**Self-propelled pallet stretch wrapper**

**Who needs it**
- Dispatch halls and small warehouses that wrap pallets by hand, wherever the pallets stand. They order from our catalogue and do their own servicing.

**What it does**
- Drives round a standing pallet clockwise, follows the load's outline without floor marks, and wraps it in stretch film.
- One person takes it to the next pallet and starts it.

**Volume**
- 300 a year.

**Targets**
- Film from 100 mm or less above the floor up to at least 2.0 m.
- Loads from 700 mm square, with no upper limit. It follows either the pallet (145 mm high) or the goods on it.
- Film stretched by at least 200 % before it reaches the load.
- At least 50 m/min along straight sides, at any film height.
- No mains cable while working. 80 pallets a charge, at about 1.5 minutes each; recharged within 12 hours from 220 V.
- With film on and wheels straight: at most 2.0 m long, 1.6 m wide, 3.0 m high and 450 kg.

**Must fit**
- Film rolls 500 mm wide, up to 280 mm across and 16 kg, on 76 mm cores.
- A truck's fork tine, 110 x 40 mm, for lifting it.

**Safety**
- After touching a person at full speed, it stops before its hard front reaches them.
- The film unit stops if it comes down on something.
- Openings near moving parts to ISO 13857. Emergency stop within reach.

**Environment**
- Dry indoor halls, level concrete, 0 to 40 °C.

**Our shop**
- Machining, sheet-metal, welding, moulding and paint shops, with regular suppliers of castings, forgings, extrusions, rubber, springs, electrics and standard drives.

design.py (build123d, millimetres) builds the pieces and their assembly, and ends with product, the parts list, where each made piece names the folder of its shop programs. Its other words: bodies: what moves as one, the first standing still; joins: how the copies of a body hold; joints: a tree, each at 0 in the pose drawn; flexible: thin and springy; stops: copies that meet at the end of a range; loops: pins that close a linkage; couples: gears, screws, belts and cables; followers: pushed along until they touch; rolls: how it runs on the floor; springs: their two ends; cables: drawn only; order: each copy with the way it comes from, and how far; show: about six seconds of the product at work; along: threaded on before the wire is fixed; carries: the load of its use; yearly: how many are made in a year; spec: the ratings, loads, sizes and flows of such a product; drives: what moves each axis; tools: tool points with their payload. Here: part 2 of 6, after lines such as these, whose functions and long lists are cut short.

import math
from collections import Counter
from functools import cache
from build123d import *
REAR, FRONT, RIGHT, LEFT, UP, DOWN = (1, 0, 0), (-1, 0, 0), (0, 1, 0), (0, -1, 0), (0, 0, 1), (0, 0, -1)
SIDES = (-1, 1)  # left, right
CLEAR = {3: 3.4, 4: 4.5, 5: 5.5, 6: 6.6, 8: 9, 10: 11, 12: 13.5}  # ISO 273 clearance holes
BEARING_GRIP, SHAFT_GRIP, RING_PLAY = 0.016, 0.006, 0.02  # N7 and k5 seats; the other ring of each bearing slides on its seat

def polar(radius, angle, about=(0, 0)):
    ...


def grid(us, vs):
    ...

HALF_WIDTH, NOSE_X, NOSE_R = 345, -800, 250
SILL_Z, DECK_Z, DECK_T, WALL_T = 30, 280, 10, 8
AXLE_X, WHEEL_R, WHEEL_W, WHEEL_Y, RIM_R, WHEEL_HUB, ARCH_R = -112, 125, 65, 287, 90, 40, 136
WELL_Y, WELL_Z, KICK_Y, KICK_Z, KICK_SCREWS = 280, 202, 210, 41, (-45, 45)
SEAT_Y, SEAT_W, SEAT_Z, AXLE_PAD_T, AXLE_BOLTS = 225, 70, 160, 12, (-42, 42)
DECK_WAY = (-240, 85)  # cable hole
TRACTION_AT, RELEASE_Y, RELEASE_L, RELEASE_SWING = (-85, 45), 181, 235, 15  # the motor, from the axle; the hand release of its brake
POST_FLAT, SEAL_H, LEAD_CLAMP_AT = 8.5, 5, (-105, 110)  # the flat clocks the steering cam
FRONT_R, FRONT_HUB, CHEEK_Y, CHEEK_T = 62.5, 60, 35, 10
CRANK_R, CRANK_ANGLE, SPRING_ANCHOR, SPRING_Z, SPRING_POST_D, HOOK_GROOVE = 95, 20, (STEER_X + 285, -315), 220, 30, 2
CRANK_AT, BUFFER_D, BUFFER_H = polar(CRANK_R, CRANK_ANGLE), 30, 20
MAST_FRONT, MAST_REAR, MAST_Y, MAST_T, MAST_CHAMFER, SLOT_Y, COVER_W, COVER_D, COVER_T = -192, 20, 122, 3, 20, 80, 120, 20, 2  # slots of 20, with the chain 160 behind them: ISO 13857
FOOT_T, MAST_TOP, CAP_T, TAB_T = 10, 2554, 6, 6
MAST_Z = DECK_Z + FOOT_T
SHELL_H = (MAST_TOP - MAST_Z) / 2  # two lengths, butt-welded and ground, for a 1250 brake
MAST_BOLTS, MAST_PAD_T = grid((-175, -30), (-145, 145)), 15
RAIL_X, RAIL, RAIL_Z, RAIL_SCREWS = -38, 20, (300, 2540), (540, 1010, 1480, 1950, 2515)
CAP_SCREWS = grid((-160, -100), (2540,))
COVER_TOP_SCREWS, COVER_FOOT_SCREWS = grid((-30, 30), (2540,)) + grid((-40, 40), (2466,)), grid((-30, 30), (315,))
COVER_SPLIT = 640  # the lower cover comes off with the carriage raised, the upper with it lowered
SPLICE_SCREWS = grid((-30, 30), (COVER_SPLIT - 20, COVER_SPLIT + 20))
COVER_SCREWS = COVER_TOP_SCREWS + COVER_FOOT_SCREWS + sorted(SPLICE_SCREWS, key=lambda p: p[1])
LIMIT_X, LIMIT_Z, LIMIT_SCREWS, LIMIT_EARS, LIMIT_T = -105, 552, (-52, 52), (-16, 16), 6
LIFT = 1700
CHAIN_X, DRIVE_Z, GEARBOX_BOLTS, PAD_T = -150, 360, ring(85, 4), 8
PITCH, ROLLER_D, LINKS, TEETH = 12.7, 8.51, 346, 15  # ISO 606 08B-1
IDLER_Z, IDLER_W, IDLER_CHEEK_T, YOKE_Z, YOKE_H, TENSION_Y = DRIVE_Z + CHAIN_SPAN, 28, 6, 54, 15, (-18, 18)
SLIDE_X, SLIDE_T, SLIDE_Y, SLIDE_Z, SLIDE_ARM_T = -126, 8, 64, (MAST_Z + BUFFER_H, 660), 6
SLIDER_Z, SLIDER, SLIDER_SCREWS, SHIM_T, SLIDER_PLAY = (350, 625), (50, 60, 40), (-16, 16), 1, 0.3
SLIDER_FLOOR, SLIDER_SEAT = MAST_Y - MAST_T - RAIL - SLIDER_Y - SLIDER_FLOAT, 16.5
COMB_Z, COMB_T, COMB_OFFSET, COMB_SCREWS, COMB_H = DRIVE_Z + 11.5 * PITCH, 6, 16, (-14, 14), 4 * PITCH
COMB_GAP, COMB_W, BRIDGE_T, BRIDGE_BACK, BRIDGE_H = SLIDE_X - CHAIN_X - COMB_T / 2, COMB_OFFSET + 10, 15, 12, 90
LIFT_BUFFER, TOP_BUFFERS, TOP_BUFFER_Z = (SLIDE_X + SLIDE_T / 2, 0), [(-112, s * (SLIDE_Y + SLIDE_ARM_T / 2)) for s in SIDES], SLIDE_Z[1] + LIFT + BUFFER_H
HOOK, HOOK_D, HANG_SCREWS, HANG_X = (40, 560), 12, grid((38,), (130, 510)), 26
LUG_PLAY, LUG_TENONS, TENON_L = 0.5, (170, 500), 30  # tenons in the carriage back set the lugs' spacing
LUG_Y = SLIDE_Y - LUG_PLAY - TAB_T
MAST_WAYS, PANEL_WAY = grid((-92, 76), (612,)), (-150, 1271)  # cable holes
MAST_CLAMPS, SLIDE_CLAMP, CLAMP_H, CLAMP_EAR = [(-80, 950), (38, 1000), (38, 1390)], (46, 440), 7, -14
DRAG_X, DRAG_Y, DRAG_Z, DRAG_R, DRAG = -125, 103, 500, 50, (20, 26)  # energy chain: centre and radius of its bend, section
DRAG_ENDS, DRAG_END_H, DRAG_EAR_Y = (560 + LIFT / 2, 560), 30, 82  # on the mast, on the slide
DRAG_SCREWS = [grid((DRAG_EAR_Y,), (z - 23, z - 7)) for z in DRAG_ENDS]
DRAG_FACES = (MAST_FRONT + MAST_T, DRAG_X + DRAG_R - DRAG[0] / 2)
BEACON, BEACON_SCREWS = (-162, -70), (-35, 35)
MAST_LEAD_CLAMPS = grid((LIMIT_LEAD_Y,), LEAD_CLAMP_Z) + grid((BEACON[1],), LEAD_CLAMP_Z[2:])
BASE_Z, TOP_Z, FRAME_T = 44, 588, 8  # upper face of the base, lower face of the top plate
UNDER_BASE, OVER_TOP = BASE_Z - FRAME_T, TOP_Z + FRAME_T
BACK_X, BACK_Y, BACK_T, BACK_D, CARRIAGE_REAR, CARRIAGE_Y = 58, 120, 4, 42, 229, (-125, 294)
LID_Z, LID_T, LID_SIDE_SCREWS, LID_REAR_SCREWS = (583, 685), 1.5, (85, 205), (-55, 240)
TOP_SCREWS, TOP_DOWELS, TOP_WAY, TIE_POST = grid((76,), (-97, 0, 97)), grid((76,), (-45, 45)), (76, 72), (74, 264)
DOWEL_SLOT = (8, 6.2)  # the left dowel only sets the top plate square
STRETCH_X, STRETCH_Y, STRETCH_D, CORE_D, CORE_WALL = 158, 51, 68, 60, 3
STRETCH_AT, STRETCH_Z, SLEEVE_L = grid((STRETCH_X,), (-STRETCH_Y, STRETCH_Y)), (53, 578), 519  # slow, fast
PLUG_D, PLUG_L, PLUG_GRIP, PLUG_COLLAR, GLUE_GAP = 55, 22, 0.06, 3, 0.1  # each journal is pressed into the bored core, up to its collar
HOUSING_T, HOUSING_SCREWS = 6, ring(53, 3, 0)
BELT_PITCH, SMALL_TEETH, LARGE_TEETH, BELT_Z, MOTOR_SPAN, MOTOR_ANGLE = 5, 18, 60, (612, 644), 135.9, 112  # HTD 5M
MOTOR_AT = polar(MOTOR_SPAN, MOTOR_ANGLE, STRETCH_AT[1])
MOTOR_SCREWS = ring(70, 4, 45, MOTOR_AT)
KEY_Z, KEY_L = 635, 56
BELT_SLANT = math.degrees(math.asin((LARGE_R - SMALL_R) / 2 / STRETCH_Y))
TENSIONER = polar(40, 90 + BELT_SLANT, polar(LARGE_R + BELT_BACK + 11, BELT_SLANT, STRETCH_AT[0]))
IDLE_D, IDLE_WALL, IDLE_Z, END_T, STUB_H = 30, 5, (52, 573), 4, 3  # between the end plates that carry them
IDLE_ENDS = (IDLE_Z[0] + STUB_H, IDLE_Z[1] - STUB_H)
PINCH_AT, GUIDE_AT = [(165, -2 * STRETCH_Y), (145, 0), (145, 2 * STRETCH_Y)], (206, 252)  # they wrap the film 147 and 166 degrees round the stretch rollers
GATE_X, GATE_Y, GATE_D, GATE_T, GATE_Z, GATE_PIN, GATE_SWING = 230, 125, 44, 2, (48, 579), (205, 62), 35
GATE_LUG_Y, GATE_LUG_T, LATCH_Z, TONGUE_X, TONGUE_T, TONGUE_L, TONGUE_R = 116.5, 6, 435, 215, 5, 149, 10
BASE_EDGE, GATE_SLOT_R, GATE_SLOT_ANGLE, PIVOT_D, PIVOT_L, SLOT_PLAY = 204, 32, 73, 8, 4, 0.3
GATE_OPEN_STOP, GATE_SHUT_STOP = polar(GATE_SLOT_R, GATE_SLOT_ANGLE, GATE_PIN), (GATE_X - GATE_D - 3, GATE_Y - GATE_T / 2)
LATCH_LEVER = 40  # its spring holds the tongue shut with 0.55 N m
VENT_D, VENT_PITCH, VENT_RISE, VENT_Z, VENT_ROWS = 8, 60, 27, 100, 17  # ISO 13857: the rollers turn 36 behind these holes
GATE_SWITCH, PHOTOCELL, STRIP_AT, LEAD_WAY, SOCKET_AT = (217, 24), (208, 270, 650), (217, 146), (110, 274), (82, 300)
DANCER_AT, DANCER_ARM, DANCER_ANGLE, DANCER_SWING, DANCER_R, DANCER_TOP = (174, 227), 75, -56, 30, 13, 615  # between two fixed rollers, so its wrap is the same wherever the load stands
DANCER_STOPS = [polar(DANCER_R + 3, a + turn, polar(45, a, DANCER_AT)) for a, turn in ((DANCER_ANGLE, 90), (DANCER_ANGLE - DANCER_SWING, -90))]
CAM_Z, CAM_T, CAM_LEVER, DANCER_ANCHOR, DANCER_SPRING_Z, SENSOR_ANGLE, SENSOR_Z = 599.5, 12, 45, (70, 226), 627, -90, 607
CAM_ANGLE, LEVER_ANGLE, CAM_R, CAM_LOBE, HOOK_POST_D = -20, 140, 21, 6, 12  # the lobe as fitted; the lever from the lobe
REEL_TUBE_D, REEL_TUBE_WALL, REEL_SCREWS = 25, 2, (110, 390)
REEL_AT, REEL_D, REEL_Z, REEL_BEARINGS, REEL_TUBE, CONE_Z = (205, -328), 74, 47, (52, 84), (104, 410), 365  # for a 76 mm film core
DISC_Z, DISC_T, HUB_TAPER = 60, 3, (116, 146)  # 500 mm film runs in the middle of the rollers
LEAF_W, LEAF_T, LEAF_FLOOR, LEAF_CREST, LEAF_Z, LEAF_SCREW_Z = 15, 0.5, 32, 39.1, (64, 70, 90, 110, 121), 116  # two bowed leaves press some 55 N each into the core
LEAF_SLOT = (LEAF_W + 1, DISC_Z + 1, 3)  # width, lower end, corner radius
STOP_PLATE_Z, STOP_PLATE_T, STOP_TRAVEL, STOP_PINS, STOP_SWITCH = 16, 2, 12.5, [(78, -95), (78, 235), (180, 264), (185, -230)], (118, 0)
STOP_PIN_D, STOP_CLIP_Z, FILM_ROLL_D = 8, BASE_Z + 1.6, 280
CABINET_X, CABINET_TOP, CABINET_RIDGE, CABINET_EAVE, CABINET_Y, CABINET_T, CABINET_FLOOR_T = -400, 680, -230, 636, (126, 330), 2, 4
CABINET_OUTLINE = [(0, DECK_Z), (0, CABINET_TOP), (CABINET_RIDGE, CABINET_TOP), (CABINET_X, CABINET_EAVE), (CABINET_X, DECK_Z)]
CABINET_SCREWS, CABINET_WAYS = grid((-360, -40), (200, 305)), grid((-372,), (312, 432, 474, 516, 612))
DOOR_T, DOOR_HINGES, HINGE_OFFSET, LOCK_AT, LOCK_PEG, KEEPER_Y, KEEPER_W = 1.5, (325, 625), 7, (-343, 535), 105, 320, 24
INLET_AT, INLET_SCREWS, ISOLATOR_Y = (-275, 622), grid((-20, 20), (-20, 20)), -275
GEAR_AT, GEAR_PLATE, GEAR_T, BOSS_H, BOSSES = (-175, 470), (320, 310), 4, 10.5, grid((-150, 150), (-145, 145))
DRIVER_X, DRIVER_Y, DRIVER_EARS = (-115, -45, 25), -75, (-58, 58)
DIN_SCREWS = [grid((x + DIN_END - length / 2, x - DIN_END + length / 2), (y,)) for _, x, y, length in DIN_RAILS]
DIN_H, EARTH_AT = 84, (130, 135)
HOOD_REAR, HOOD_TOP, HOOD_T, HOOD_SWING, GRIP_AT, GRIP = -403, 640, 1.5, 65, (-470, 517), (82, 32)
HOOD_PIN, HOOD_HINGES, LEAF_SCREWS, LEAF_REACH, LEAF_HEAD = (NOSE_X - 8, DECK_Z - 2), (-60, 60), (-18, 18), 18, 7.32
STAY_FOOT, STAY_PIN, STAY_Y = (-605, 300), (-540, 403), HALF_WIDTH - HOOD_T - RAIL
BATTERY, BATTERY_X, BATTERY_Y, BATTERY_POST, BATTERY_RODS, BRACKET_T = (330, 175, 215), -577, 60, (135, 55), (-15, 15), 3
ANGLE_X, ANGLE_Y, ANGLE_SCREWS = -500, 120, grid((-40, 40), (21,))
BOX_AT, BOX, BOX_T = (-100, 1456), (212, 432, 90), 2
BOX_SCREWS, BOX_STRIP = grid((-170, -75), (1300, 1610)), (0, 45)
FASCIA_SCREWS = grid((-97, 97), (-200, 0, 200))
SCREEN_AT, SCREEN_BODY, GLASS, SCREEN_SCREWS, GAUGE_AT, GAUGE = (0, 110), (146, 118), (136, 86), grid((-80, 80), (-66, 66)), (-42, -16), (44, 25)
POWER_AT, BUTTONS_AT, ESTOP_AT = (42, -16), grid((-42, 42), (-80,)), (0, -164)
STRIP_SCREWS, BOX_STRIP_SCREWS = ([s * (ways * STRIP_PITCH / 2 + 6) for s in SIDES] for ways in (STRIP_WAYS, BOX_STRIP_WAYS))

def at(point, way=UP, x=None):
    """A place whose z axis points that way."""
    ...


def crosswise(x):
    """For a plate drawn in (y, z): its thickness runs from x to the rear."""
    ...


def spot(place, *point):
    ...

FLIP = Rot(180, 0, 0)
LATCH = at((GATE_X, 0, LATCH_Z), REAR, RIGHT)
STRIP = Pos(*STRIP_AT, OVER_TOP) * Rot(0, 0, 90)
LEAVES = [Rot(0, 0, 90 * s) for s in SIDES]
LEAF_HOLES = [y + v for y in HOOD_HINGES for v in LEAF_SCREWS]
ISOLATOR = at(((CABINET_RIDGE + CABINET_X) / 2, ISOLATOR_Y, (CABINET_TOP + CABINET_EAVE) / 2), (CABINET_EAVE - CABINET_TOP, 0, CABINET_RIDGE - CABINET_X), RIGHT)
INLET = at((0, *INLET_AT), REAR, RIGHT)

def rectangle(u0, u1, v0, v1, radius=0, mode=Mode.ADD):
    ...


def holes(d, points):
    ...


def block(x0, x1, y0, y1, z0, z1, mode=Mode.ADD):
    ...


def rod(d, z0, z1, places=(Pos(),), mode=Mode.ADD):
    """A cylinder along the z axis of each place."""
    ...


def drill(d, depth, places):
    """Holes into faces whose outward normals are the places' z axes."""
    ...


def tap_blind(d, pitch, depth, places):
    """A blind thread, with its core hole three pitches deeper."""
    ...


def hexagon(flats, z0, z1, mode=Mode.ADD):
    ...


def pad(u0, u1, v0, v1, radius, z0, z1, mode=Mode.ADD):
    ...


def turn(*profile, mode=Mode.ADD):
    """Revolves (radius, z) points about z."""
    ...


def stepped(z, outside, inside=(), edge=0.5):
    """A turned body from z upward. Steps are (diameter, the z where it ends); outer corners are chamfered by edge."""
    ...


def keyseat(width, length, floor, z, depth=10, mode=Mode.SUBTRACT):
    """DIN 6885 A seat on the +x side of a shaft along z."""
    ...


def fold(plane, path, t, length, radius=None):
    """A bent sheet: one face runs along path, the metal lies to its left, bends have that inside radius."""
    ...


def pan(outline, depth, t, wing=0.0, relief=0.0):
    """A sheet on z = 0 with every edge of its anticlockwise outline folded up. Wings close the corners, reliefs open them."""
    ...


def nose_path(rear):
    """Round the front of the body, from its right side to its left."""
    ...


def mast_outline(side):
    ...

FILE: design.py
def make_mast_shell(side, level):
    """A half of the mast: level 0 is the lower length, 1 the upper."""
    z0 = MAST_Z + level * SHELL_H
    flank = lambda points: [at((x, side * MAST_Y, z - z0), (0, side, 0)) for x, z in points]
    front = lambda points: [at((MAST_FRONT, y, z - z0), FRONT) for y, z in points]
    with BuildPart() as shell:
        fold(Plane.XY, [(MAST_FRONT, 0), *mast_outline(side), (MAST_REAR, side * SLOT_Y)][::-side], MAST_T, SHELL_H)
        drill(7, MAST_T, flank(grid((RAIL_X,), RAIL_SCREWS) + CAP_SCREWS))
        drill(CLEAR[8], MAST_T, front([(y, DRIVE_Z + z) for y, z in GEARBOX_BOLTS]))
        drill(40, MAST_T, front([(0, DRIVE_Z)]))
        drill(30, MAST_T, front(MAST_WAYS))
        drill(3, MAST_T, front([(y + CLAMP_EAR, z) for y, z in MAST_CLAMPS] + [(y - CLAMP_EAR, z) for y, z in MAST_LEAD_CLAMPS]))
        if side < 0:
            drill(CLEAR[6], MAST_T, flank([(LIMIT_X, LIMIT_Z + rise + z) for rise in (0, LIFT) for z in LIMIT_SCREWS]))
            drill(CLEAR[6], MAST_T, flank(BOX_SCREWS))
            drill(40, MAST_T, flank([PANEL_WAY]))
        else:
            drill(CLEAR[4], MAST_T, front(DRAG_SCREWS[0]))
    return shell.part


def make_mast_foot():
    with BuildPart() as foot:
        with BuildSketch():
            Polygon(*mast_outline(-1), *mast_outline(1)[::-1], align=None)
            rectangle(MAST_FRONT - PAD_T, -8, -165, 165, 8)
            holes(CLEAR[12], MAST_BOLTS)
            holes(8, [LIFT_BUFFER])
        extrude(amount=FOOT_T)
    return foot.part


def make_gearbox_pad():
    with BuildPart() as plate:
        with BuildSketch():
            RectangleRounded(110, 110, 8)
            holes(50.3, [(0, 0)])
            holes(CLEAR[8], GEARBOX_BOLTS)
        extrude(amount=PAD_T)
    return plate.part


def make_foot_tab():
    with BuildPart() as tab:
        with BuildSketch():
            rectangle(-50, 50, MAST_Z, MAST_Z + 40)
            holes(6, COVER_FOOT_SCREWS)
        extrude(amount=TAB_T)
    return tab.part


def make_mast_cap():
    with BuildPart() as cap:
        with BuildSketch() as plan:
            Polygon(*mast_outline(-1), *mast_outline(1)[::-1], align=None)
            fillet(plan.vertices(), 2 * MAST_T)
            holes(CLEAR[8], grid((CHAIN_X,), TENSION_Y))
            holes(10, [BEACON])
            holes(4, [(BEACON[0], BEACON[1] + y) for y in BEACON_SCREWS])
        extrude(amount=CAP_T)
    return cap.part


def make_cap_side_tab():
    with BuildPart() as tab:
        with BuildSketch():
            rectangle(CAP_SCREWS[0][0] - 15, CAP_SCREWS[1][0] + 15, MAST_TOP - 30, MAST_TOP)
            holes(6, CAP_SCREWS)
        extrude(amount=TAB_T)
    return tab.part


def make_cap_rear_tab():
    with BuildPart() as tab:
        with BuildSketch():
            rectangle(-52, 52, MAST_TOP - 105, MAST_TOP)
            holes(6, COVER_TOP_SCREWS)
        extrude(amount=TAB_T)
    return tab.part


def make_buffer_post():
    with BuildPart() as post:
        rod(20, 0, MAST_TOP - TOP_BUFFER_Z)
        tap_blind(8, 1.25, 14, [FLIP])
    return post.part


def make_cover_length(z0, z1):
    with BuildPart() as cover:
        with BuildSketch():
            rectangle(-COVER_W / 2, COVER_W / 2, 0, COVER_D)
            rectangle(COVER_T - COVER_W / 2, COVER_W / 2 - COVER_T, COVER_T, COVER_D, mode=Mode.SUBTRACT)
        extrude(amount=z1 - z0 - 1)
        drill(7, COVER_T, [at((y, 0, z - z0), LEFT) for y, z in COVER_SCREWS if z0 < z < z1])
    return cover.part


def make_mast_cover():
    return make_cover_length(COVER_SPLIT, MAST_TOP)


def make_lower_mast_cover():
    return make_cover_length(MAST_Z, COVER_SPLIT)


def make_cover_splice():
    with BuildPart() as splice:
        with BuildSketch():
            rectangle(-50, 50, COVER_SPLIT - 35, COVER_SPLIT + 35, 3)
            holes(6, SPLICE_SCREWS)
        extrude(amount=TAB_T)
    return splice.part


def make_guide_rail():
    with BuildPart() as rail:
        block(-RAIL / 2, RAIL / 2, -RAIL / 2, RAIL / 2, 0, RAIL_Z[1] - RAIL_Z[0])
        drill(6, RAIL, [at((0, RAIL / 2, z - RAIL_Z[0]), RIGHT) for z in RAIL_SCREWS])
    return rail.part


def make_limit_strip():
    with BuildPart() as strip:
        with BuildSketch():
            RectangleRounded(128, 24, 4)
            holes(6, grid(LIMIT_SCREWS, (0,)))
            holes(4, grid(LIMIT_EARS, (0,)))
        extrude(amount=LIMIT_T)
    return strip.part


def make_idler_yoke():
    with BuildPart() as yoke:
        block(-IDLER_W / 2 - 0.2, IDLER_W / 2 + 0.2, -30, 30, 0, YOKE_H)
        drill(8, YOKE_H, [Pos(0, y, YOKE_H) for y in TENSION_Y])
    return yoke.part


def make_idler_cheek():
    with BuildPart() as cheek:
        with BuildSketch() as outline:
            rectangle(-22, 22, -18, YOKE_Z + YOKE_H - 5)
            fillet(outline.vertices().group_by(Axis.Y)[0], 15)
            holes(12.3, [(0, 0)])
        extrude(amount=IDLER_CHEEK_T)
    return cheek.part


def make_slide_plate():
    with BuildPart() as plate:
        with BuildSketch():
            rectangle(-SLIDE_Y, SLIDE_Y, *SLIDE_Z)
            rectangle(-15, SLIDE_Y + 10, COMB_Z - COMB_H / 2 - 2, COMB_Z + COMB_H / 2 + 2, 5, Mode.SUBTRACT)  # comb and keeper go in, and are seen, through this window
        extrude(amount=SLIDE_T)
    return plate.part


def make_slide_arm():
    with BuildPart() as arm:
        with BuildSketch():
            rectangle(SLIDE_X, -5, *SLIDE_Z)
            rectangle(SLIDE_X, BACK_X - 4, SLIDE_Z[0], HOOK[1] + 10)
            rectangle(HANG_X, BACK_X - 4, 110, HOOK[1], 5)
            with Locations((HOOK[0], HOOK[1] + 20 - HOOK_D / 2)):
                SlotOverall(40, HOOK_D + 0.6, rotation=90, mode=Mode.SUBTRACT)  # the hook
            holes(7, HANG_SCREWS)
            holes(3, [(SLIDE_CLAMP[0] + CLAMP_EAR, SLIDE_CLAMP[1])])
            holes(6, [(RAIL_X, z + v) for z in SLIDER_Z for v in SLIDER_SCREWS])
        extrude(amount=SLIDE_ARM_T)
    return arm.part


def make_sensing_plate():
    with BuildPart() as flag:
        pad(-12, 12, -20, 20, 3, 0, TAB_T)
    return flag.part


def make_slider():
    w, h, t = SLIDER
    with BuildPart() as slider:
        block(-w / 2, w / 2, -h / 2, h / 2, 0, t)
        block(-RAIL / 2 - SLIDER_PLAY, RAIL / 2 + SLIDER_PLAY, -h, h, SLIDER_FLOOR, t, Mode.SUBTRACT)
        drill(CLEAR[6], t, [Pos(0, y, t) for y in SLIDER_SCREWS])
        drill(13, t - SLIDER_SEAT, [Pos(0, y, t) for y in SLIDER_SCREWS])
    return slider.part


def make_slider_shim():
    with BuildPart() as shim:
        with BuildSketch():
            RectangleRounded(*SLIDER[:2], 2)
            holes(CLEAR[6], grid((0,), SLIDER_SCREWS))
        extrude(amount=SHIM_T)
    return shim.part


def make_chain_comb():
    """Its teeth reach through the chain, between four rollers."""
    with BuildPart() as comb:
        with BuildSketch():
            rectangle(-4, COMB_W, -COMB_H / 2, COMB_H / 2)
            with Locations(*[(-5, (k - 1.5) * PITCH) for k in range(4)]):
                SlotCenterToCenter(10, ROLLER_D + 0.1, mode=Mode.SUBTRACT)
            holes(CLEAR[6], grid((COMB_OFFSET,), COMB_SCREWS))
        extrude(amount=COMB_T)
    return comb.part


def make_chain_keeper():
    with BuildPart() as keeper:
        with BuildSketch():
            rectangle(ROLLER_D / 2 + 0.3, COMB_W, -COMB_H / 2, COMB_H / 2)
            holes(CLEAR[6], grid((COMB_OFFSET,), COMB_SCREWS))
        extrude(amount=COMB_T)
    return keeper.part


def make_comb_bridge():
    """Comb or keeper lies in its notch, whose ends carry the lift's load."""
    with BuildPart() as bridge:
        with BuildSketch():
            rectangle(-BRIDGE_BACK, COMB_T + COMB_GAP, -BRIDGE_H / 2, BRIDGE_H / 2)
            rectangle(0, 2 * COMB_GAP, -COMB_H / 2 - 0.3, COMB_H / 2 + 0.3, mode=Mode.SUBTRACT)
        extrude(amount=BRIDGE_T / 2, both=True)
        drill(6, BRIDGE_BACK, [at((0, y, 0), REAR) for y in COMB_SCREWS])
    return bridge.part


def make_energy_chain_tab():
    with BuildPart() as tab:
        with BuildSketch():
            rectangle(SLIDE_Y + SLIDE_ARM_T, DRAG_Y, DRAG_ENDS[1] - 32, DRAG_ENDS[1] + 2)
            holes(CLEAR[4], DRAG_SCREWS[1])
        extrude(amount=-END_T)
    return tab.part


def make_clamp_pad():
    with BuildPart() as plate:
        with BuildSketch():
            rectangle(CLAMP_EAR - 8, 8, -10, 10, 2)
            holes(3, [(CLAMP_EAR, 0)])
        extrude(amount=-TAB_T)
    return plate.part


# ---------------------------------------------------------------- film carriage

def base_outline():
    x, y = REEL_AT
    Polygon((BACK_X - 2, CARRIAGE_Y[0]), (125, CARRIAGE_Y[0] - 20), (x - 35, y), (x + 35, y), (BASE_EDGE, CARRIAGE_Y[0] - 40), (BASE_EDGE, GATE_Y + 4),
            (GATE_X + 6, GATE_Y + 4), (GATE_X + 6, 278), (BACK_X - 2, 278), align=None)
    with Locations(REEL_AT):
        Circle(35)


def housing_holes():
    holes(40.2, STRETCH_AT)
    holes(CLEAR[5], [(x + u, y + v) for x, y in STRETCH_AT for u, v in HOUSING_SCREWS] + [GUIDE_AT])
    holes(14, [DANCER_AT])


def make_carriage_base():
    with BuildPart() as base:
        with BuildSketch():
            base_outline()
            housing_holes()
            holes(CLEAR[10], [REEL_AT])
            holes(6, DANCER_STOPS)
            holes(STOP_PIN_D + 1, STOP_PINS)
            holes(12, [STOP_SWITCH])
        extrude(amount=FRAME_T)
    return base.part


def make_stop_plate():
    with BuildPart() as plate:
        with BuildSketch():
            base_outline()
            rectangle(BASE_EDGE - 10, GATE_X + 6, REEL_AT[1], GATE_Y + 10)  # under the gate too
            with Locations(REEL_AT):
                Circle(FILM_ROLL_D / 2)  # and under the largest roll
            holes(6.2, STOP_PINS)
        extrude(amount=STOP_PLATE_T)
    return plate.part


def make_stop_plate_pin():
    """Plug-welded flush into the stop plate; it rises through the base."""
    r = STOP_PIN_D / 2
    with BuildPart() as pin:
        stepped(STOP_PLATE_Z + 0.5, [(6, STOP_PLATE_Z + STOP_PLATE_T), (STOP_PIN_D, STOP_CLIP_Z + 3)], edge=0.3)
        turn((r - 0.2, STOP_CLIP_Z), (r, STOP_CLIP_Z), (r, STOP_CLIP_Z + 0.9), (r - 0.2, STOP_CLIP_Z + 0.9), mode=Mode.SUBTRACT)  # DIN 471 groove
    return pin.part


def make_carriage_back():
    with BuildPart() as back:
        fold(Plane.XY, [(BACK_X + BACK_D, BACK_Y), (BACK_X, BACK_Y), (BACK_X, -BACK_Y), (BACK_X + BACK_D, -BACK_Y)], BACK_T, TOP_Z - BASE_Z, 5)
        drill(20.5, BACK_T, [at((SOCKET_AT[0], BACK_Y, SOCKET_AT[1] - BASE_Z), RIGHT)])
        with Locations(*[(BACK_X, s * (LUG_Y + TAB_T / 2), z - BASE_Z) for s in SIDES for z in LUG_TENONS]):
            Box(3 * BACK_T, TAB_T + 0.2, TENON_L + 0.2, mode=Mode.SUBTRACT)
    return back.part


def make_head_bar():
    with BuildPart() as bar:
        with BuildSketch():
            rectangle(BACK_X + BACK_T, BACK_X + 34, 10 - BACK_Y, BACK_Y - 10)
            holes(8, TOP_SCREWS)
            holes(6, TOP_DOWELS)
            holes(14, [TOP_WAY])
        extrude(amount=FRAME_T)
    return bar.part


def make_carriage_lug():
    with BuildPart() as lug:
        with BuildSketch():
            rectangle(HANG_X, BACK_X, 110, HOOK[1] + 15)
            for z in LUG_TENONS:
                rectangle(HANG_X, BACK_X + BACK_T - 1, z - TENON_L / 2, z + TENON_L / 2)
            holes(HOOK_D + 0.2, [HOOK])
            holes(6, HANG_SCREWS)
        extrude(amount=TAB_T)
    return lug.part


def make_hook_bar():
    with BuildPart() as bar:
        Cylinder(HOOK_D / 2, 2 * (SLIDE_Y + SLIDE_ARM_T + 2))
    return bar.part


def make_tie_post():
    with BuildPart() as post:
        rod(16, 0, TOP_Z - BASE_Z)
        tap_blind(8, 1.25, 14, [Pos(0, 0, TOP_Z - BASE_Z)])
    return post.part


def make_gate_lug():
    (x, z), (u, v) = GATE_PIN, GATE_OPEN_STOP
    with BuildPart() as lug:
        with BuildSketch() as outline:
            Polygon((BASE_EDGE - 22, BASE_Z), (BASE_EDGE, BASE_Z), (x + 12, z - 2), (u + 11, v + 10), (u - 8, v + 10), (BASE_EDGE - 22, z - 6), align=None)
            fillet(outline.vertices().group_by(Axis.Y)[-1], 6)
            holes(6, [GATE_PIN, GATE_OPEN_STOP])
        extrude(amount=GATE_LUG_T)
    return lug.part


def tongue_slot(reach, play):
    rectangle(TONGUE_X - play, TONGUE_X + TONGUE_T + play, -reach, TONGUE_R, mode=Mode.SUBTRACT)


def make_top_plate():
    with BuildPart() as plate:
        with BuildSketch():
            rectangle(BACK_X, CARRIAGE_REAR, *CARRIAGE_Y, 3)
            housing_holes()
            holes(CLEAR[8], [*TOP_SCREWS, TIE_POST])
            holes(6, [TOP_DOWELS[1], GATE_SHUT_STOP])
            with Locations(TOP_DOWELS[0]):
                SlotOverall(*DOWEL_SLOT, rotation=90, mode=Mode.SUBTRACT)
            holes(8.2, [DANCER_ANCHOR])
            holes(14, [TOP_WAY])
            holes(20, [LEAD_WAY])
            holes(12, [GATE_SWITCH])
            holes(4, [spot(STRIP, x, 0)[:2] for x in STRIP_SCREWS])
            holes(36, [MOTOR_AT])
            with Locations(*MOTOR_SCREWS):  # the motor slides to tighten its belt
                SlotCenterToCenter(5, CLEAR[6], rotation=MOTOR_ANGLE, mode=Mode.SUBTRACT)
            with Locations(TENSIONER):
                SlotCenterToCenter(8, 6, rotation=BELT_SLANT, mode=Mode.SUBTRACT)
            tongue_slot(50, 1)
        extrude(amount=FRAME_T)
        tap_blind(4, 0.7, 9, [at((x, CARRIAGE_Y[0], FRAME_T / 2), LEFT) for x in LID_SIDE_SCREWS] + [at((CARRIAGE_REAR, y, FRAME_T / 2), REAR) for y in LID_REAR_SCREWS])
    return plate.part


def make_upright_tab(height, thread):
    with BuildPart() as tab:
        with BuildSketch() as outline:
            rectangle(-height, thread, -thread, thread)
            fillet(outline.vertices().group_by(Axis.X)[-1], 6)
            holes(thread, [(0, 0)])
        extrude(amount=-END_T)
    return tab.part


def make_sensor_tab():
    return make_upright_tab(SENSOR_Z - OVER_TOP, 12)


def make_photocell_tab():
    return make_upright_tab(PHOTOCELL[2] - OVER_TOP, 18)


def make_carriage_cover():
    x0, x1, y0, y1 = BACK_X - LID_T - 1, CARRIAGE_REAR + LID_T, -CARRIAGE_Y[1] - LID_T - 1, LID_T - CARRIAGE_Y[0]
    z = LID_Z[1] - TOP_Z - FRAME_T / 2
    with BuildPart() as cover:  # lying on its top
        pan([(x0, y0), (x1, y0), (x1, y1), (x0, y1)], LID_Z[1] - LID_Z[0], LID_T, wing=1.2)
        drill(CLEAR[4], LID_T, [at((x, y1, z), RIGHT) for x in LID_SIDE_SCREWS] + [at((x1, -y, z), REAR) for y in LID_REAR_SCREWS])
        drill(20, LID_T, [at((PHOTOCELL[0], y0, LID_Z[1] - PHOTOCELL[2]), LEFT)])
    return cover.part


def make_bearing_housing():
    with BuildPart() as housing:
        stepped(1 - FRAME_T, [(40, 0), (65, HOUSING_T)], [(27, HOUSING_T - 9), (32 + RING_PLAY, HOUSING_T)])
        drill(5, HOUSING_T, [Pos(*p, HOUSING_T) for p in HOUSING_SCREWS])
    return housing.part


def make_tube(d, wall, length):
    with BuildPart() as tube:
        stepped(0, [(d, length)], [(d - 2 * wall, length)], 0)
    return tube.part


def make_roller_core():
    length, seat = STRETCH_Z[1] - STRETCH_Z[0] - 2 * PLUG_COLLAR, PLUG_L + 2
    with BuildPart() as core:
        stepped(0, [(CORE_D, length)], [(PLUG_D, seat), (CORE_D - 2 * CORE_WALL, length - seat), (PLUG_D, length)], 0)
        chamfer(core.edges().filter_by(GeomType.CIRCLE).filter_by(lambda e: abs(e.radius - PLUG_D / 2) < 0.01).sort_by(Axis.Z)[::3], 0.5)
    return core.part


def make_roller_sleeve():
    return make_tube(STRETCH_D, (STRETCH_D - CORE_D) / 2 - GLUE_GAP, SLEEVE_L)


def make_lower_journal():
    with BuildPart() as journal:
        stepped(-PLUG_COLLAR - PLUG_L, [(PLUG_D + PLUG_GRIP, -PLUG_COLLAR), (CORE_D - 1, 0), (19, 3), (15 + SHAFT_GRIP, 12)])
    return journal.part


def make_drive_journal():
    with BuildPart() as journal:
        stepped(-PLUG_COLLAR - PLUG_L, [(PLUG_D + PLUG_GRIP, -PLUG_COLLAR), (CORE_D - 1, 0), (19, 3), (15 + SHAFT_GRIP, 14), (11.98, 87)])
        keyseat(4, KEY_L, 3.5, KEY_Z - STRETCH_Z[1])
    return journal.part


def make_tensioner_post():
    seat = BELT_Z[1] - 7 - OVER_TOP
    with BuildPart() as post:
        stepped(0, [(12, seat), (8, seat + 13.5)], edge=0.3)
        tap_blind(5, 0.8, 12, [FLIP, Pos(0, 0, seat + 13.5)])
    return post.part


def make_idle_roller_tube():
    length, seat, depth = IDLE_ENDS[1] - IDLE_ENDS[0], 22 - BEARING_GRIP, 7.2
    with BuildPart() as tube:
        stepped(0, [(IDLE_D, length)], [(seat, depth), (IDLE_D - 2 * IDLE_WALL, length - depth), (seat, length)], 0.3)
    return tube.part


def make_roller_stub(height=STUB_H):
    with BuildPart() as stub:
        stepped(-height, [(12, 0), (8 - RING_PLAY, 7)], edge=0.3)
        drill(5, height + 7, [Pos(0, 0, 7)])
    return stub.part


def make_guide_foot_stub():
    return make_roller_stub(IDLE_ENDS[0] - BASE_Z)


def make_guide_head_stub():
    return make_roller_stub(TOP_Z - IDLE_ENDS[1])


def make_film_gate():
    x = GATE_X - GATE_D
    vents = [((k - (3 - row % 2) / 2) * VENT_PITCH, VENT_Z + row * VENT_RISE) for row in range(VENT_ROWS) for k in range(4 - row % 2)]
    with BuildPart() as gate:
        fold(Plane.XY.offset(GATE_Z[0]), [(x, -GATE_Y), (GATE_X, -GATE_Y), (GATE_X, GATE_Y), (x, GATE_Y)], GATE_T, GATE_Z[1] - GATE_Z[0])
        drill(VENT_D, GATE_T, [at((GATE_X, *p), REAR) for p in vents if math.dist(p, (0, LATCH_Z)) > 40])
        drill(22.3, GATE_T, [LATCH])
        drill(8.3, GATE_T, [at((GATE_PIN[0], s * GATE_Y, GATE_PIN[1]), (0, s, 0)) for s in SIDES])
        with BuildSketch(Plane.XZ):  # the open gate hangs on the ends of these slots
            with BuildLine(mode=Mode.PRIVATE):
                arc = CenterArc(GATE_PIN, GATE_SLOT_R, GATE_SLOT_ANGLE - 2, GATE_SWING + 2 - math.degrees(SLOT_PLAY / GATE_SLOT_R))
            SlotArc(arc, PIVOT_D + 2 * SLOT_PLAY)
        extrude(amount=GATE_Y, both=True, mode=Mode.SUBTRACT)
    return gate.part


def make_gate_end_plate():
    with BuildPart() as plate:
        with BuildSketch():
            rectangle(STRETCH_X + 22, GATE_X - GATE_T, 2 - GATE_LUG_Y, GATE_LUG_Y - 2)
            holes(STRETCH_D + 18, STRETCH_AT)
            rectangle(STRETCH_X, GATE_SWITCH[0] - 8, 13, STRETCH_Y, 3, Mode.SUBTRACT)  # this edge leaves the gate switch
            for x, y in PINCH_AT:
                with Locations((x + 20, y)):
                    SlotCenterToCenter(40, 20)
            holes(CLEAR[5], PINCH_AT)
            holes(4, [GATE_SWITCH])
            tongue_slot(90, SLOT_PLAY)
        extrude(amount=END_T)
    return plate.part


def make_latch_tongue():
    with BuildPart() as tongue:
        with BuildSketch():
            with Locations((0, TONGUE_L / 2)):
                SlotCenterToCenter(TONGUE_L, 2 * TONGUE_R, rotation=90)
            Rectangle(8.2, 8.2, mode=Mode.SUBTRACT)  # on the handle's 8 mm square
            holes(5, [(3, LATCH_LEVER)])  # for the spring's hook
        extrude(amount=TONGUE_T)
    return tongue.part


def make_dancer_shaft():
    with BuildPart() as shaft:
        rod(12, 0, DANCER_TOP - UNDER_BASE)
    return shaft.part


def make_dancer_arm():
    with BuildPart() as arm:
        with BuildSketch():
            with Locations((DANCER_ARM / 2, 0)):
                SlotCenterToCenter(DANCER_ARM, 2 * DANCER_R)
            holes(12.2, [(0, 0)])
            holes(CLEAR[5], [(DANCER_ARM, 0)])
        extrude(amount=END_T)
    return arm.part


def make_dancer_spacer():
    length = TOP_Z - IDLE_Z[1] - END_T - 0.3
    with BuildPart() as spacer:
        stepped(0, [(19, length)], [(12.5, length)])
    return spacer.part


def make_dancer_cam():
    with BuildPart() as cam:
        with BuildSketch():
            with Locations((CAM_LOBE, 0)):
                Circle(CAM_R)  # the lobe closes on the sensor as the film pulls
            with Locations(polar(CAM_LEVER / 2, LEVER_ANGLE)):
                SlotCenterToCenter(CAM_LEVER, 20, rotation=LEVER_ANGLE)
            holes(12, [(0, 0)])
            holes(8.2, [polar(CAM_LEVER, LEVER_ANGLE)])
        extrude(amount=CAM_T)
        drill(6, CAM_LOBE + CAM_R, [at((CAM_LOBE + CAM_R, 0, CAM_T / 2), REAR)])
    return cam.part


def make_hook_post(groove):
    r, root = HOOK_POST_D / 2, HOOK_POST_D / 2 - HOOK_GROOVE
    with BuildPart() as post:
        stepped(-7, [(8, 0), (HOOK_POST_D, groove + 6)])
        turn((root, groove - 2), (r, groove - 2), (r, groove + 2), (root, groove + 2), mode=Mode.SUBTRACT)  # for the dancer spring's hook
    return post.part


def make_anchor_post():
    return make_hook_post(DANCER_SPRING_Z - OVER_TOP)


def make_cam_post():
    return make_hook_post(DANCER_SPRING_Z - CAM_Z - CAM_T)


def make_reel_stub():
    clip = REEL_BEARINGS[1] + 12
    with BuildPart() as stub:
        stepped(BASE_Z, [(31, REEL_BEARINGS[0]), (24.99, clip + 5)])
        turn((11.95, clip), (12.5, clip), (12.5, clip + 1.3), (11.95, clip + 1.3), mode=Mode.SUBTRACT)  # DIN 471 groove
        tap_blind(10, 1.5, 20, [Pos(0, 0, BASE_Z) * FLIP])
    return stub.part


def make_reel_spacer():
    length = REEL_BEARINGS[1] - REEL_BEARINGS[0] - 12
    with BuildPart() as spacer:
        stepped(0, [(31, length)], [(25.2, length)])
    return spacer.part


def make_reel_hub():
    r, (shoulder, top), (width, end, corner) = REEL_D / 2, HUB_TAPER, LEAF_SLOT
    with BuildPart() as hub:
        stepped(REEL_Z, [(REEL_D + 14, DISC_Z), (REEL_D, top)], [(47 + RING_PLAY, REEL_BEARINGS[1] + 12), (40, REEL_TUBE[0]), (REEL_TUBE_D + 0.2, top)])
        turn((r, shoulder), (r, top), (REEL_TUBE_D / 2 + 2, top), mode=Mode.SUBTRACT)  # leads the core on
        drill(6, r, [at((r, 0, REEL_SCREWS[0]), REAR)])
        with BuildSketch(*[Plane(p * crosswise(LEAF_FLOOR)) for p in LEAVES]):
            rectangle(-width / 2, width / 2, end, top, corner)
        extrude(amount=r, mode=Mode.SUBTRACT)
        tap_blind(4, 0.7, 10, [p * at((LEAF_FLOOR, 0, LEAF_SCREW_Z), REAR) for p in LEAVES])
    return hub.part


def make_core_leaf():
    with BuildPart() as leaf:
        fold(Plane.XZ.offset(-LEAF_W / 2), list(zip((LEAF_FLOOR, LEAF_FLOOR, LEAF_CREST, LEAF_FLOOR, LEAF_FLOOR), LEAF_Z[::-1])), LEAF_T, LEAF_W, 5 * LEAF_T)
        drill(CLEAR[4], LEAF_T, [at((LEAF_FLOOR + LEAF_T, 0, LEAF_SCREW_Z), REAR)])
    return leaf.part


def make_reel_disc():
    return make_tube(REEL_D + 22, 11.04, DISC_T)


def make_reel_tube():
    return make_tube(REEL_TUBE_D, REEL_TUBE_WALL, REEL_TUBE[1] - REEL_TUBE[0])


def make_reel_cone():
    r = REEL_D / 2
    with BuildPart() as cone:
        turn((0, 0), (r - 6, 0), (r, 6), (r, 52), (r - 19, 85), (0, 85))
        drill(REEL_TUBE_D + 0.2, REEL_TUBE[1] - CONE_Z, [FLIP])
        chamfer(cone.edges().filter_by(GeomType.CIRCLE).group_by(Axis.Z)[0].sort_by(SortBy.RADIUS)[0], 1)
        drill(6, r, [at((r, 0, REEL_SCREWS[1] - CONE_Z), REAR)])
    return cone.part


# ---------------------------------------------------------------- cabinets, hood, battery clamps and control box

def make_cabinet_shell(side):
    with BuildPart() as shell:
        fold(Plane.XZ.offset(-max(side * y for y in CABINET_Y)), CABINET_OUTLINE, CABINET_T, CABINET_Y[1] - CABINET_Y[0])
        if side < 0:
            drill(22.3, CABINET_T + 1, [ISOLATOR])
            drill(36, CABINET_T, [INLET])
            drill(CLEAR[4], CABINET_T, [INLET * Pos(*p) for p in INLET_SCREWS])
    return shell.part


def make_cabinet_wall():
    with BuildPart() as wall:
        with BuildSketch() as outline:
            Polygon(*CABINET_OUTLINE, align=None)
            fillet(outline.vertices().filter_by_position(Axis.Y, CABINET_EAVE - 1, CABINET_TOP + 1), 2 * CABINET_T)
            rectangle(MAST_FRONT - PAD_T - 3, -5, DECK_Z - 10, MAST_Z + 15, 3, Mode.SUBTRACT)  # over the mast's foot
            holes(30, CABINET_WAYS)
            holes(16, [(RAIL_X, RAIL_SCREWS[0])] + [(LIMIT_X, LIMIT_Z + z) for z in LIMIT_SCREWS])  # over screw heads
            holes(8.2, [(GEAR_AT[0] + x, GEAR_AT[1] + z) for x, z in BOSSES])
        extrude(amount=CABINET_T)
    return wall.part


CABINET_FLOOR_Y = (CABINET_SCREWS[0][1] + CABINET_SCREWS[1][1]) / 2


def make_cabinet_floor():
    with BuildPart() as floor:
        with BuildSketch():
            rectangle(CABINET_X + CABINET_T, -CABINET_T, -72, 72)
            rectangle(CABINET_X + 70, -70, -40, 40, 15, Mode.SUBTRACT)
            holes(7, [(x, y - CABINET_FLOOR_Y) for x, y in CABINET_SCREWS])
        extrude(amount=CABINET_FLOOR_T)
    return floor.part


def make_plate_boss():
    with BuildPart() as boss:
        stepped(-CABINET_T, [(8, 0), (14, BOSS_H)], edge=0.3)
        drill(5, BOSS_H + CABINET_T, [Pos(0, 0, BOSS_H)])
    return boss.part


def make_latch_keeper():
    """Its lip lies over the cam, so that the locked door can't be lifted off its pins."""
    with BuildPart() as keeper:
        fold(Plane.YZ.offset(-KEEPER_W / 2), [(BRACKET_T, -20), (BRACKET_T, 17), (-16, 17)], BRACKET_T, KEEPER_W)
    return keeper.part


def make_cabinet_door(side):
    """Lying on its face; x runs to the rear on the right door and to the front on the left."""
    outline = [(side * x, max(z, DECK_Z + 2)) for x, z in CABINET_OUTLINE][::side]
    with BuildPart() as door:
        pan(outline, HALF_WIDTH - CABINET_Y[1], DOOR_T, relief=1)
        drill(22.3, DOOR_T, [Pos(side * LOCK_AT[0], LOCK_AT[1] - drop, DOOR_T) for drop in (0, LOCK_PEG)])
    return door.part


def make_mounting_plate():
    with BuildPart() as plate:
        with BuildSketch():
            RectangleRounded(*GEAR_PLATE, 5)
            holes(6, BOSSES)
            holes(4, [EARTH_AT] + DIN_SCREWS[1] + DIN_SCREWS[2] + grid(DRIVER_X, [DRIVER_Y + y for y in DRIVER_EARS]))
        extrude(amount=-GEAR_T)
    return plate.part

def make_hood_skirt():
    (x, z), (w, h) = GRIP_AT, GRIP
    with BuildPart() as skirt:
        fold(Plane.XY, nose_path(HOOD_REAR), HOOD_T, HOOD_TOP - HOOD_T - DECK_Z, NOSE_R - HOOD_T)
        with Locations((x, 0, z - DECK_Z)):
            Box(w + 0.3, 3 * HALF_WIDTH, h + 0.3, mode=Mode.SUBTRACT)
        drill(7, HOOD_T, [at((NOSE_X, y, HOOD_PIN[1] + LEAF_REACH - DECK_Z), FRONT) for y in LEAF_HOLES])
    return skirt.part


def make_hood_top():
    with BuildPart() as top:
        with BuildSketch() as plan:
            rectangle(NOSE_X, HOOD_REAR, -HALF_WIDTH, HALF_WIDTH)
            fillet(plan.vertices().group_by(Axis.X)[0], NOSE_R)
            rectangle(HOOD_REAR - 10, MAST_FRONT - 4, 1 - MAST_Y, MAST_Y - 1, 3)  # over the lift motor
        extrude(amount=HOOD_T)
    return top.part


def make_hood_hinge_strip():
    with BuildPart() as strip:
        with BuildSketch():
            RectangleRounded(180, 28, 3)
            holes(6, grid(LEAF_HOLES, (0,)))
        extrude(amount=TAB_T)
    return strip.part


def make_hood_rib():
    with BuildPart() as rib:
        block(-RAIL / 2, RAIL / 2, 0, RAIL, -100, 100)
        drill(6, RAIL, [at((0, 0, 0), LEFT)])
    return rib.part


def make_stay_lug():
    with BuildPart() as lug:
        with BuildSketch() as outline:
            rectangle(-15, 15, DECK_Z - STAY_FOOT[1], 12)
            fillet(outline.vertices().group_by(Axis.Y)[-1], 10)
            holes(6, [(0, 0)])
        extrude(amount=TAB_T)
    return lug.part


def make_hood_stay():
    """The open hood, past centre, hangs on the end of its slot."""
    opened = (Vector(STAY_PIN) - Vector(HOOD_PIN)).rotate(Axis.Z, HOOD_SWING) + Vector(HOOD_PIN)
    near, far = math.dist(STAY_PIN, STAY_FOOT) - 4, (opened - Vector(STAY_FOOT)).length - SLOT_PLAY
    with BuildPart() as stay:
        with BuildSketch():
            with Locations((far / 2, 0)):
                SlotCenterToCenter(far, 22)
            with Locations(((near + far) / 2, 0)):
                SlotCenterToCenter(far - near, PIVOT_D + 2 * SLOT_PLAY, mode=Mode.SUBTRACT)
            holes(PIVOT_D + SLOT_PLAY, [(0, 0)])
        extrude(amount=BRACKET_T)
    return stay.part


def make_battery_stop():
    with BuildPart() as plate:
        block(-40, 40, 0, 25, 0, TAB_T)
    return plate.part


def make_battery_angle():
    with BuildPart() as angle:
        fold(Plane.YZ.offset(-55), [(0, 40), (0, 0), (32, 0)], BRACKET_T, 110)
        with BuildSketch():
            with Locations(*ANGLE_SCREWS):  # it is pushed up to the battery
                SlotCenterToCenter(3, CLEAR[6], rotation=90)
        extrude(amount=BRACKET_T, mode=Mode.SUBTRACT)
    return angle.part


def make_battery_bar():
    with BuildPart() as bar:
        fold(Plane.XZ.offset(-200), [(-30, 25), (-30, 0), (30, 0), (30, 25)], BRACKET_T, 400)
        drill(CLEAR[8], BRACKET_T, [Pos(0, y, BRACKET_T) for y in BATTERY_RODS])
    return bar.part


def make_control_box():
    (w, h, depth), (x0, z0) = BOX, BOX_AT
    back = lambda points: [Pos(x - x0, z - z0, BOX_T) for x, z in points]
    with BuildPart() as box:
        pan([(-w / 2, -h / 2), (w / 2, -h / 2), (w / 2, h / 2), (-w / 2, h / 2)], depth, BOX_T, wing=1.7)
        drill(7, BOX_T, back(BOX_SCREWS))
        drill(14, BOX_T, back([(RAIL_X, RAIL_SCREWS[2])]))
        drill(30, BOX_T, back([PANEL_WAY]))
    return box.part


def make_terminal_pad():
    with BuildPart() as plate:
        with BuildSketch():
            RectangleRounded(2 * BOX_STRIP_SCREWS[1] + 20, 22, 3)
            holes(4, grid(BOX_STRIP_SCREWS, (0,)))
        extrude(amount=TAB_T)
    return plate.part


def make_fascia_strip():
    edge = BOX[0] / 2 - BOX_T
    with BuildPart() as strip:
        with BuildSketch():
            rectangle(edge - 15, edge, 6 - BOX[1] / 2, BOX[1] / 2 - 6)
            holes(4, FASCIA_SCREWS[3:])
        extrude(amount=-END_T)
    return strip.part


def make_fascia():
    with BuildPart() as fascia:
        with BuildSketch():
            RectangleRounded(BOX[0] - 2, BOX[1] - 2, 4)
            holes(CLEAR[4], FASCIA_SCREWS + [(SCREEN_AT[0] + x, SCREEN_AT[1] + y) for x, y in SCREEN_SCREWS])
            with Locations(POWER_AT, *BUTTONS_AT, ESTOP_AT):  # IEC 60947-5-1 hole with its notch
                Circle(22.3 / 2, mode=Mode.SUBTRACT)
                rectangle(-1.6, 1.6, 0, 12.95, mode=Mode.SUBTRACT)
            for place, (w, h) in ((SCREEN_AT, SCREEN_BODY), (GAUGE_AT, GAUGE)):
                with Locations(place):
                    Rectangle(w + 0.3, h + 0.3, mode=Mode.SUBTRACT)
        extrude(amount=-BOX_T)
    return fascia.part


# ---------------------------------------------------------------- standard parts

CAP_HEADS = {5: (8.5, 4), 6: (10, 5), 8: (13, 6), 10: (16, 8), 12: (18, 10)}  # head, key
BUTTON_HEADS = {3: (5.7, 2), 4: (7.6, 2.5), 5: (9.5, 3), 6: (10.5, 4), 10: (17.5, 6)}
NUTS = {4: (7, 3.2, 5), 6: (10, 5.2, 7), 8: (13, 6.8, 9.2), 12: (18, 10.8, 14.4), 16: (24, 14.8, 19.6), 20: (30, 18, 24)}  # flats, height, with insert
WASHERS = {6: (6.4, 12, 1.6), 8: (8.4, 16, 1.6), 12: (13, 24, 2.5), 16: (17, 30, 3)}
BEARINGS = {608: (8, 12.5, 22, 7), 6002: (15, 20.4, 32, 9), 6005: (25, 32, 47, 12)}  # bore, inner ring, outside, width


@cache
def make_standard(name):
    norm, size = name.split()
    d, length = (*map(int, size.lstrip("M").split("x")), 0)[:2]
    with BuildPart() as part:
        if norm == "ISO4762":
            stepped(-length, [(d, 0), (CAP_HEADS[d][0], d)])
            hexagon(CAP_HEADS[d][1], 0.45 * d, d, Mode.SUBTRACT)
        elif norm == "ISO7380":
            r, h = BUTTON_HEADS[d][0] / 2, 0.55 * d
            turn((0, -length), (d / 2, -length), (d / 2, 0), (r, 0), (r, 0.15 * h), (0.8 * r, 0.62 * h), (0.46 * r, h), (0, h))
            hexagon(BUTTON_HEADS[d][1], 0.4 * h, h, Mode.SUBTRACT)
        elif norm in ("ISO4032", "ISO10511"):
            flats, h, top = NUTS[d]
            hexagon(flats, 0, h)
            if norm == "ISO10511":
                rod(0.9 * flats, h, top)
            rod(d, 0, top, mode=Mode.SUBTRACT)
        elif norm == "ISO10642":
            turn((0, -length), (d / 2, -length), (d / 2, -0.62 * d), (1.12 * d, 0), (0, 0))
            hexagon(BUTTON_HEADS[d][1], -0.4 * d, 0, Mode.SUBTRACT)
        elif norm == "ISO7089":
            stepped(0, [WASHERS[d][1:]], [WASHERS[d][::2]], 0)
        elif norm == "ISO2338":
            stepped(0, [(d, length)])
        else:
            stepped(-length, [(d, 0)], edge=0.4)
            if norm == "ISO4026":
                hexagon(d / 2, -d / 2, 0, Mode.SUBTRACT)
            elif norm == "ISO4017":
                hexagon(NUTS[d][0], 0, 0.66 * d)
    return part.part


def make_inner_ring(number):
    bore, ring_d, _, width = BEARINGS[number]
    return make_tube(ring_d, (ring_d - bore) / 2, width)


def make_outer_ring(number):
    _, ring_d, outside, width = BEARINGS[number]
    with BuildPart() as outer:
        stepped(0, [(outside, width)], [(0.82 * outside, 0.3), (ring_d + 0.1, width - 0.3), (0.82 * outside, width)], 0)
    return outer.part


def make_circlip(groove, outside, t):
    with BuildPart() as clip:
        stepped(0, [(outside, t)], [(groove, t)], 0)
        block(-1.5, 1.5, -outside, 0, 0, t, Mode.SUBTRACT)
    return clip.part


def make_flanged_bush(bore, length):
    with BuildPart() as bush:
        stepped(1 - length, [(bore + 2, 0), (bore + 8, 1)], [(bore + 0.06, 1)], 0)
    return bush.part


def make_pivot_screw():
    with BuildPart() as screw:
        stepped(-9, [(6, 0), (PIVOT_D, PIVOT_L), (13, PIVOT_L + 3.1)], edge=0.3)
        block(-7, 7, -0.8, 0.8, PIVOT_L + 1.5, PIVOT_L + 4, Mode.SUBTRACT)
    return screw.part


def make_key(width, length):
    with BuildPart() as key:
        keyseat(width, length, 0, 0, width, Mode.ADD)
    return key.part


def make_rubber_stop(d=BUFFER_D, height=BUFFER_H):
    with BuildPart() as stop:
        stepped(-10, [(8, 0), (d, height)], edge=1)
    return stop.part


def make_reel_brake_felt():
    return make_tube(70, 10, 4)  # the hub squeezes it to 3: some 1.8 N m of drag keep the film taut on the slow roller


def make_steering_seal():
    return make_tube(61, 5.5, SEAL_H)  # drawn as the head squeezes it


def make_grommet(hole, panel):
    with BuildPart() as grommet:
        stepped(-panel - 2, [(hole + 3, -panel), (hole, 0), (hole + 7, 2)], [(hole - 5, 2)], 0)
    return grommet.part


def make_cable_clamp(d=10):
    with BuildPart() as clamp:
        with BuildSketch(Plane.XZ):
            rectangle(CLAMP_EAR - 6, 0, 0, 3)
            with Locations((0, CLAMP_H)):
                Circle(CLAMP_H)
                Circle(d / 2, mode=Mode.SUBTRACT)
        extrude(amount=5, both=True)
        drill(CLEAR[3], 3, [Pos(CLAMP_EAR, 0, 3)])
    return clamp.part


def make_energy_chain_end(k):
    """0 is the bracket on the mast, 1 that on the slide."""
    x, top, (depth, width) = DRAG_X + SIDES[k] * DRAG_R, DRAG_ENDS[k], DRAG
    with BuildPart() as bracket:
        block(DRAG_FACES[k], x + depth / 2, DRAG_EAR_Y - 6, DRAG_Y + width / 2, top - DRAG_END_H, top)
        block(x - depth / 2 + 3, x + depth / 2 - 3, DRAG_Y - width / 2 + 3, DRAG_Y + width / 2 - 3, top - DRAG_END_H, top, Mode.SUBTRACT)
        drill(4, 12, [at((DRAG_FACES[k], *p), FRONT) for p in DRAG_SCREWS[k]])
    return bracket.part


def make_earth_tag():
    with BuildPart() as tag:
        stepped(0, [(9, 0.8)], [(4.3, 0.8)], 0)
        block(-16, -3.5, -2, 2, 0, 0.8)
        block(-16, -7, -2, 2, 0, 4)
    return tag.part


def make_panel_nut(thread, flats):
    with BuildPart() as nut:
        hexagon(flats, 0, 4)
        rod(thread, 0, 4, mode=Mode.SUBTRACT)
    return nut.part


# ---------------------------------------------------------------- bought drives and wheels

def make_transaxle():
    axle, motor = at((0, 0, 0), RIGHT), at((TRACTION_AT[0], 0, TRACTION_AT[1]), RIGHT)
    with BuildPart() as unit:
        rod(46, -WELL_Y, WELL_Y, [axle])
        rod(140, -130, -40, [axle])  # differential
        rod(116, -130, -40, [motor])  # two gear stages
        rod(110, -40, 130, [motor])
        rod(90, 130, RELEASE_Y - 6, [motor])  # brake
        block(DECK_WAY[0] - AXLE_X - 15, -100, DECK_WAY[1] - 20, DECK_WAY[1] + 20, 60, 112)  # terminal box
        for s in SIDES:
            rod(58, s * (WELL_Y - 22), s * WELL_Y, [axle])  # wheel bearing and lip seal
            block(-58, 58, s * SEAT_Y - 25, s * SEAT_Y + 25, SEAT_Z - WHEEL_R - AXLE_PAD_T, SEAT_Z - WHEEL_R)
            block(-20, 20, s * SEAT_Y - 25, s * SEAT_Y + 25, 0, SEAT_Z - WHEEL_R)
            rod(25.06, s * 150, s * WELL_Y, [axle], Mode.SUBTRACT)
        drill(CLEAR[10], AXLE_PAD_T, [Pos(x, s * SEAT_Y, SEAT_Z - WHEEL_R) for s in SIDES for x in AXLE_BOLTS])
    return unit.part


def make_brake_release_cam():
    with BuildPart() as cam:
        rod(60, -6, 6, [at((0, 0, 0), REAR)])
        drill(8, 16, [Pos(0, 0, 30)])
    return cam.part


def make_brake_release_lever():
    with BuildPart() as lever:
        stepped(16, [(8, RELEASE_L - 25), (20, RELEASE_L)], edge=1)
    return lever.part


def make_half_shaft():
    with BuildPart() as shaft:
        stepped(150 - WHEEL_Y, [(25, 0), (19.98, WHEEL_HUB - 2), (16, WHEEL_HUB + 25)])
        keyseat(6, 28, 6.5, WHEEL_HUB / 2)
    return shaft.part


def make_rear_wheel_centre():
    with BuildPart() as centre:
        turn((10, 0), (27, 0), (27, 30), (RIM_R - 8, 36), (RIM_R - 6, 2), (RIM_R, 2), (RIM_R, WHEEL_W - 6), (RIM_R - 12, WHEEL_W - 6), (RIM_R - 14, WHEEL_W - 10),
             (23, WHEEL_W - 8), (23, WHEEL_HUB), (10, WHEEL_HUB))
        with BuildSketch():
            with PolarLocations(54, 5, 42):  # between the five spokes
                RectangleRounded(46, 30, 9)
            rectangle(0, 12.8, -3, 3)  # DIN 6885 keyway
        extrude(amount=WHEEL_W, mode=Mode.SUBTRACT)
    return centre.part


def make_rear_tyre():
    with BuildPart() as tyre:
        stepped(0, [(2 * WHEEL_R, WHEEL_W)], [(2 * RIM_R, WHEEL_W - 6), (2 * RIM_R - 16, WHEEL_W)], 0)
        fillet(tyre.edges().filter_by(GeomType.CIRCLE).sort_by(SortBy.RADIUS)[-2:], 14)
    return tyre.part


def make_hub_cap():
    with BuildPart() as cap:
        rod(46, 0, 29)
        rod(41, 0, 27, mode=Mode.SUBTRACT)
        fillet(cap.edges().group_by(Axis.Z)[-1], 4)
    return cap.part


def make_wheel_bearings(hub):
    """Two 6204 bearings and the tube between them."""
    with BuildPart() as bearings:
        stepped(0, [(25, 1), (46.9, 15), (25, hub - 15), (46.9, hub - 1), (25, hub)], [(20, hub)], 0)
    return bearings.part


def make_front_wheel_centre():
    mid = FRONT_HUB / 2
    with BuildPart() as centre:
        stepped(1, [(57, mid - 4), (100, mid + 4), (57, FRONT_HUB - 1)], [(47, 15.05), (43, FRONT_HUB - 15.05), (47, FRONT_HUB - 1)], 0)
        stepped(mid - 25, [(105, mid + 25)], [(94, mid + 25)], 0)
    return centre.part
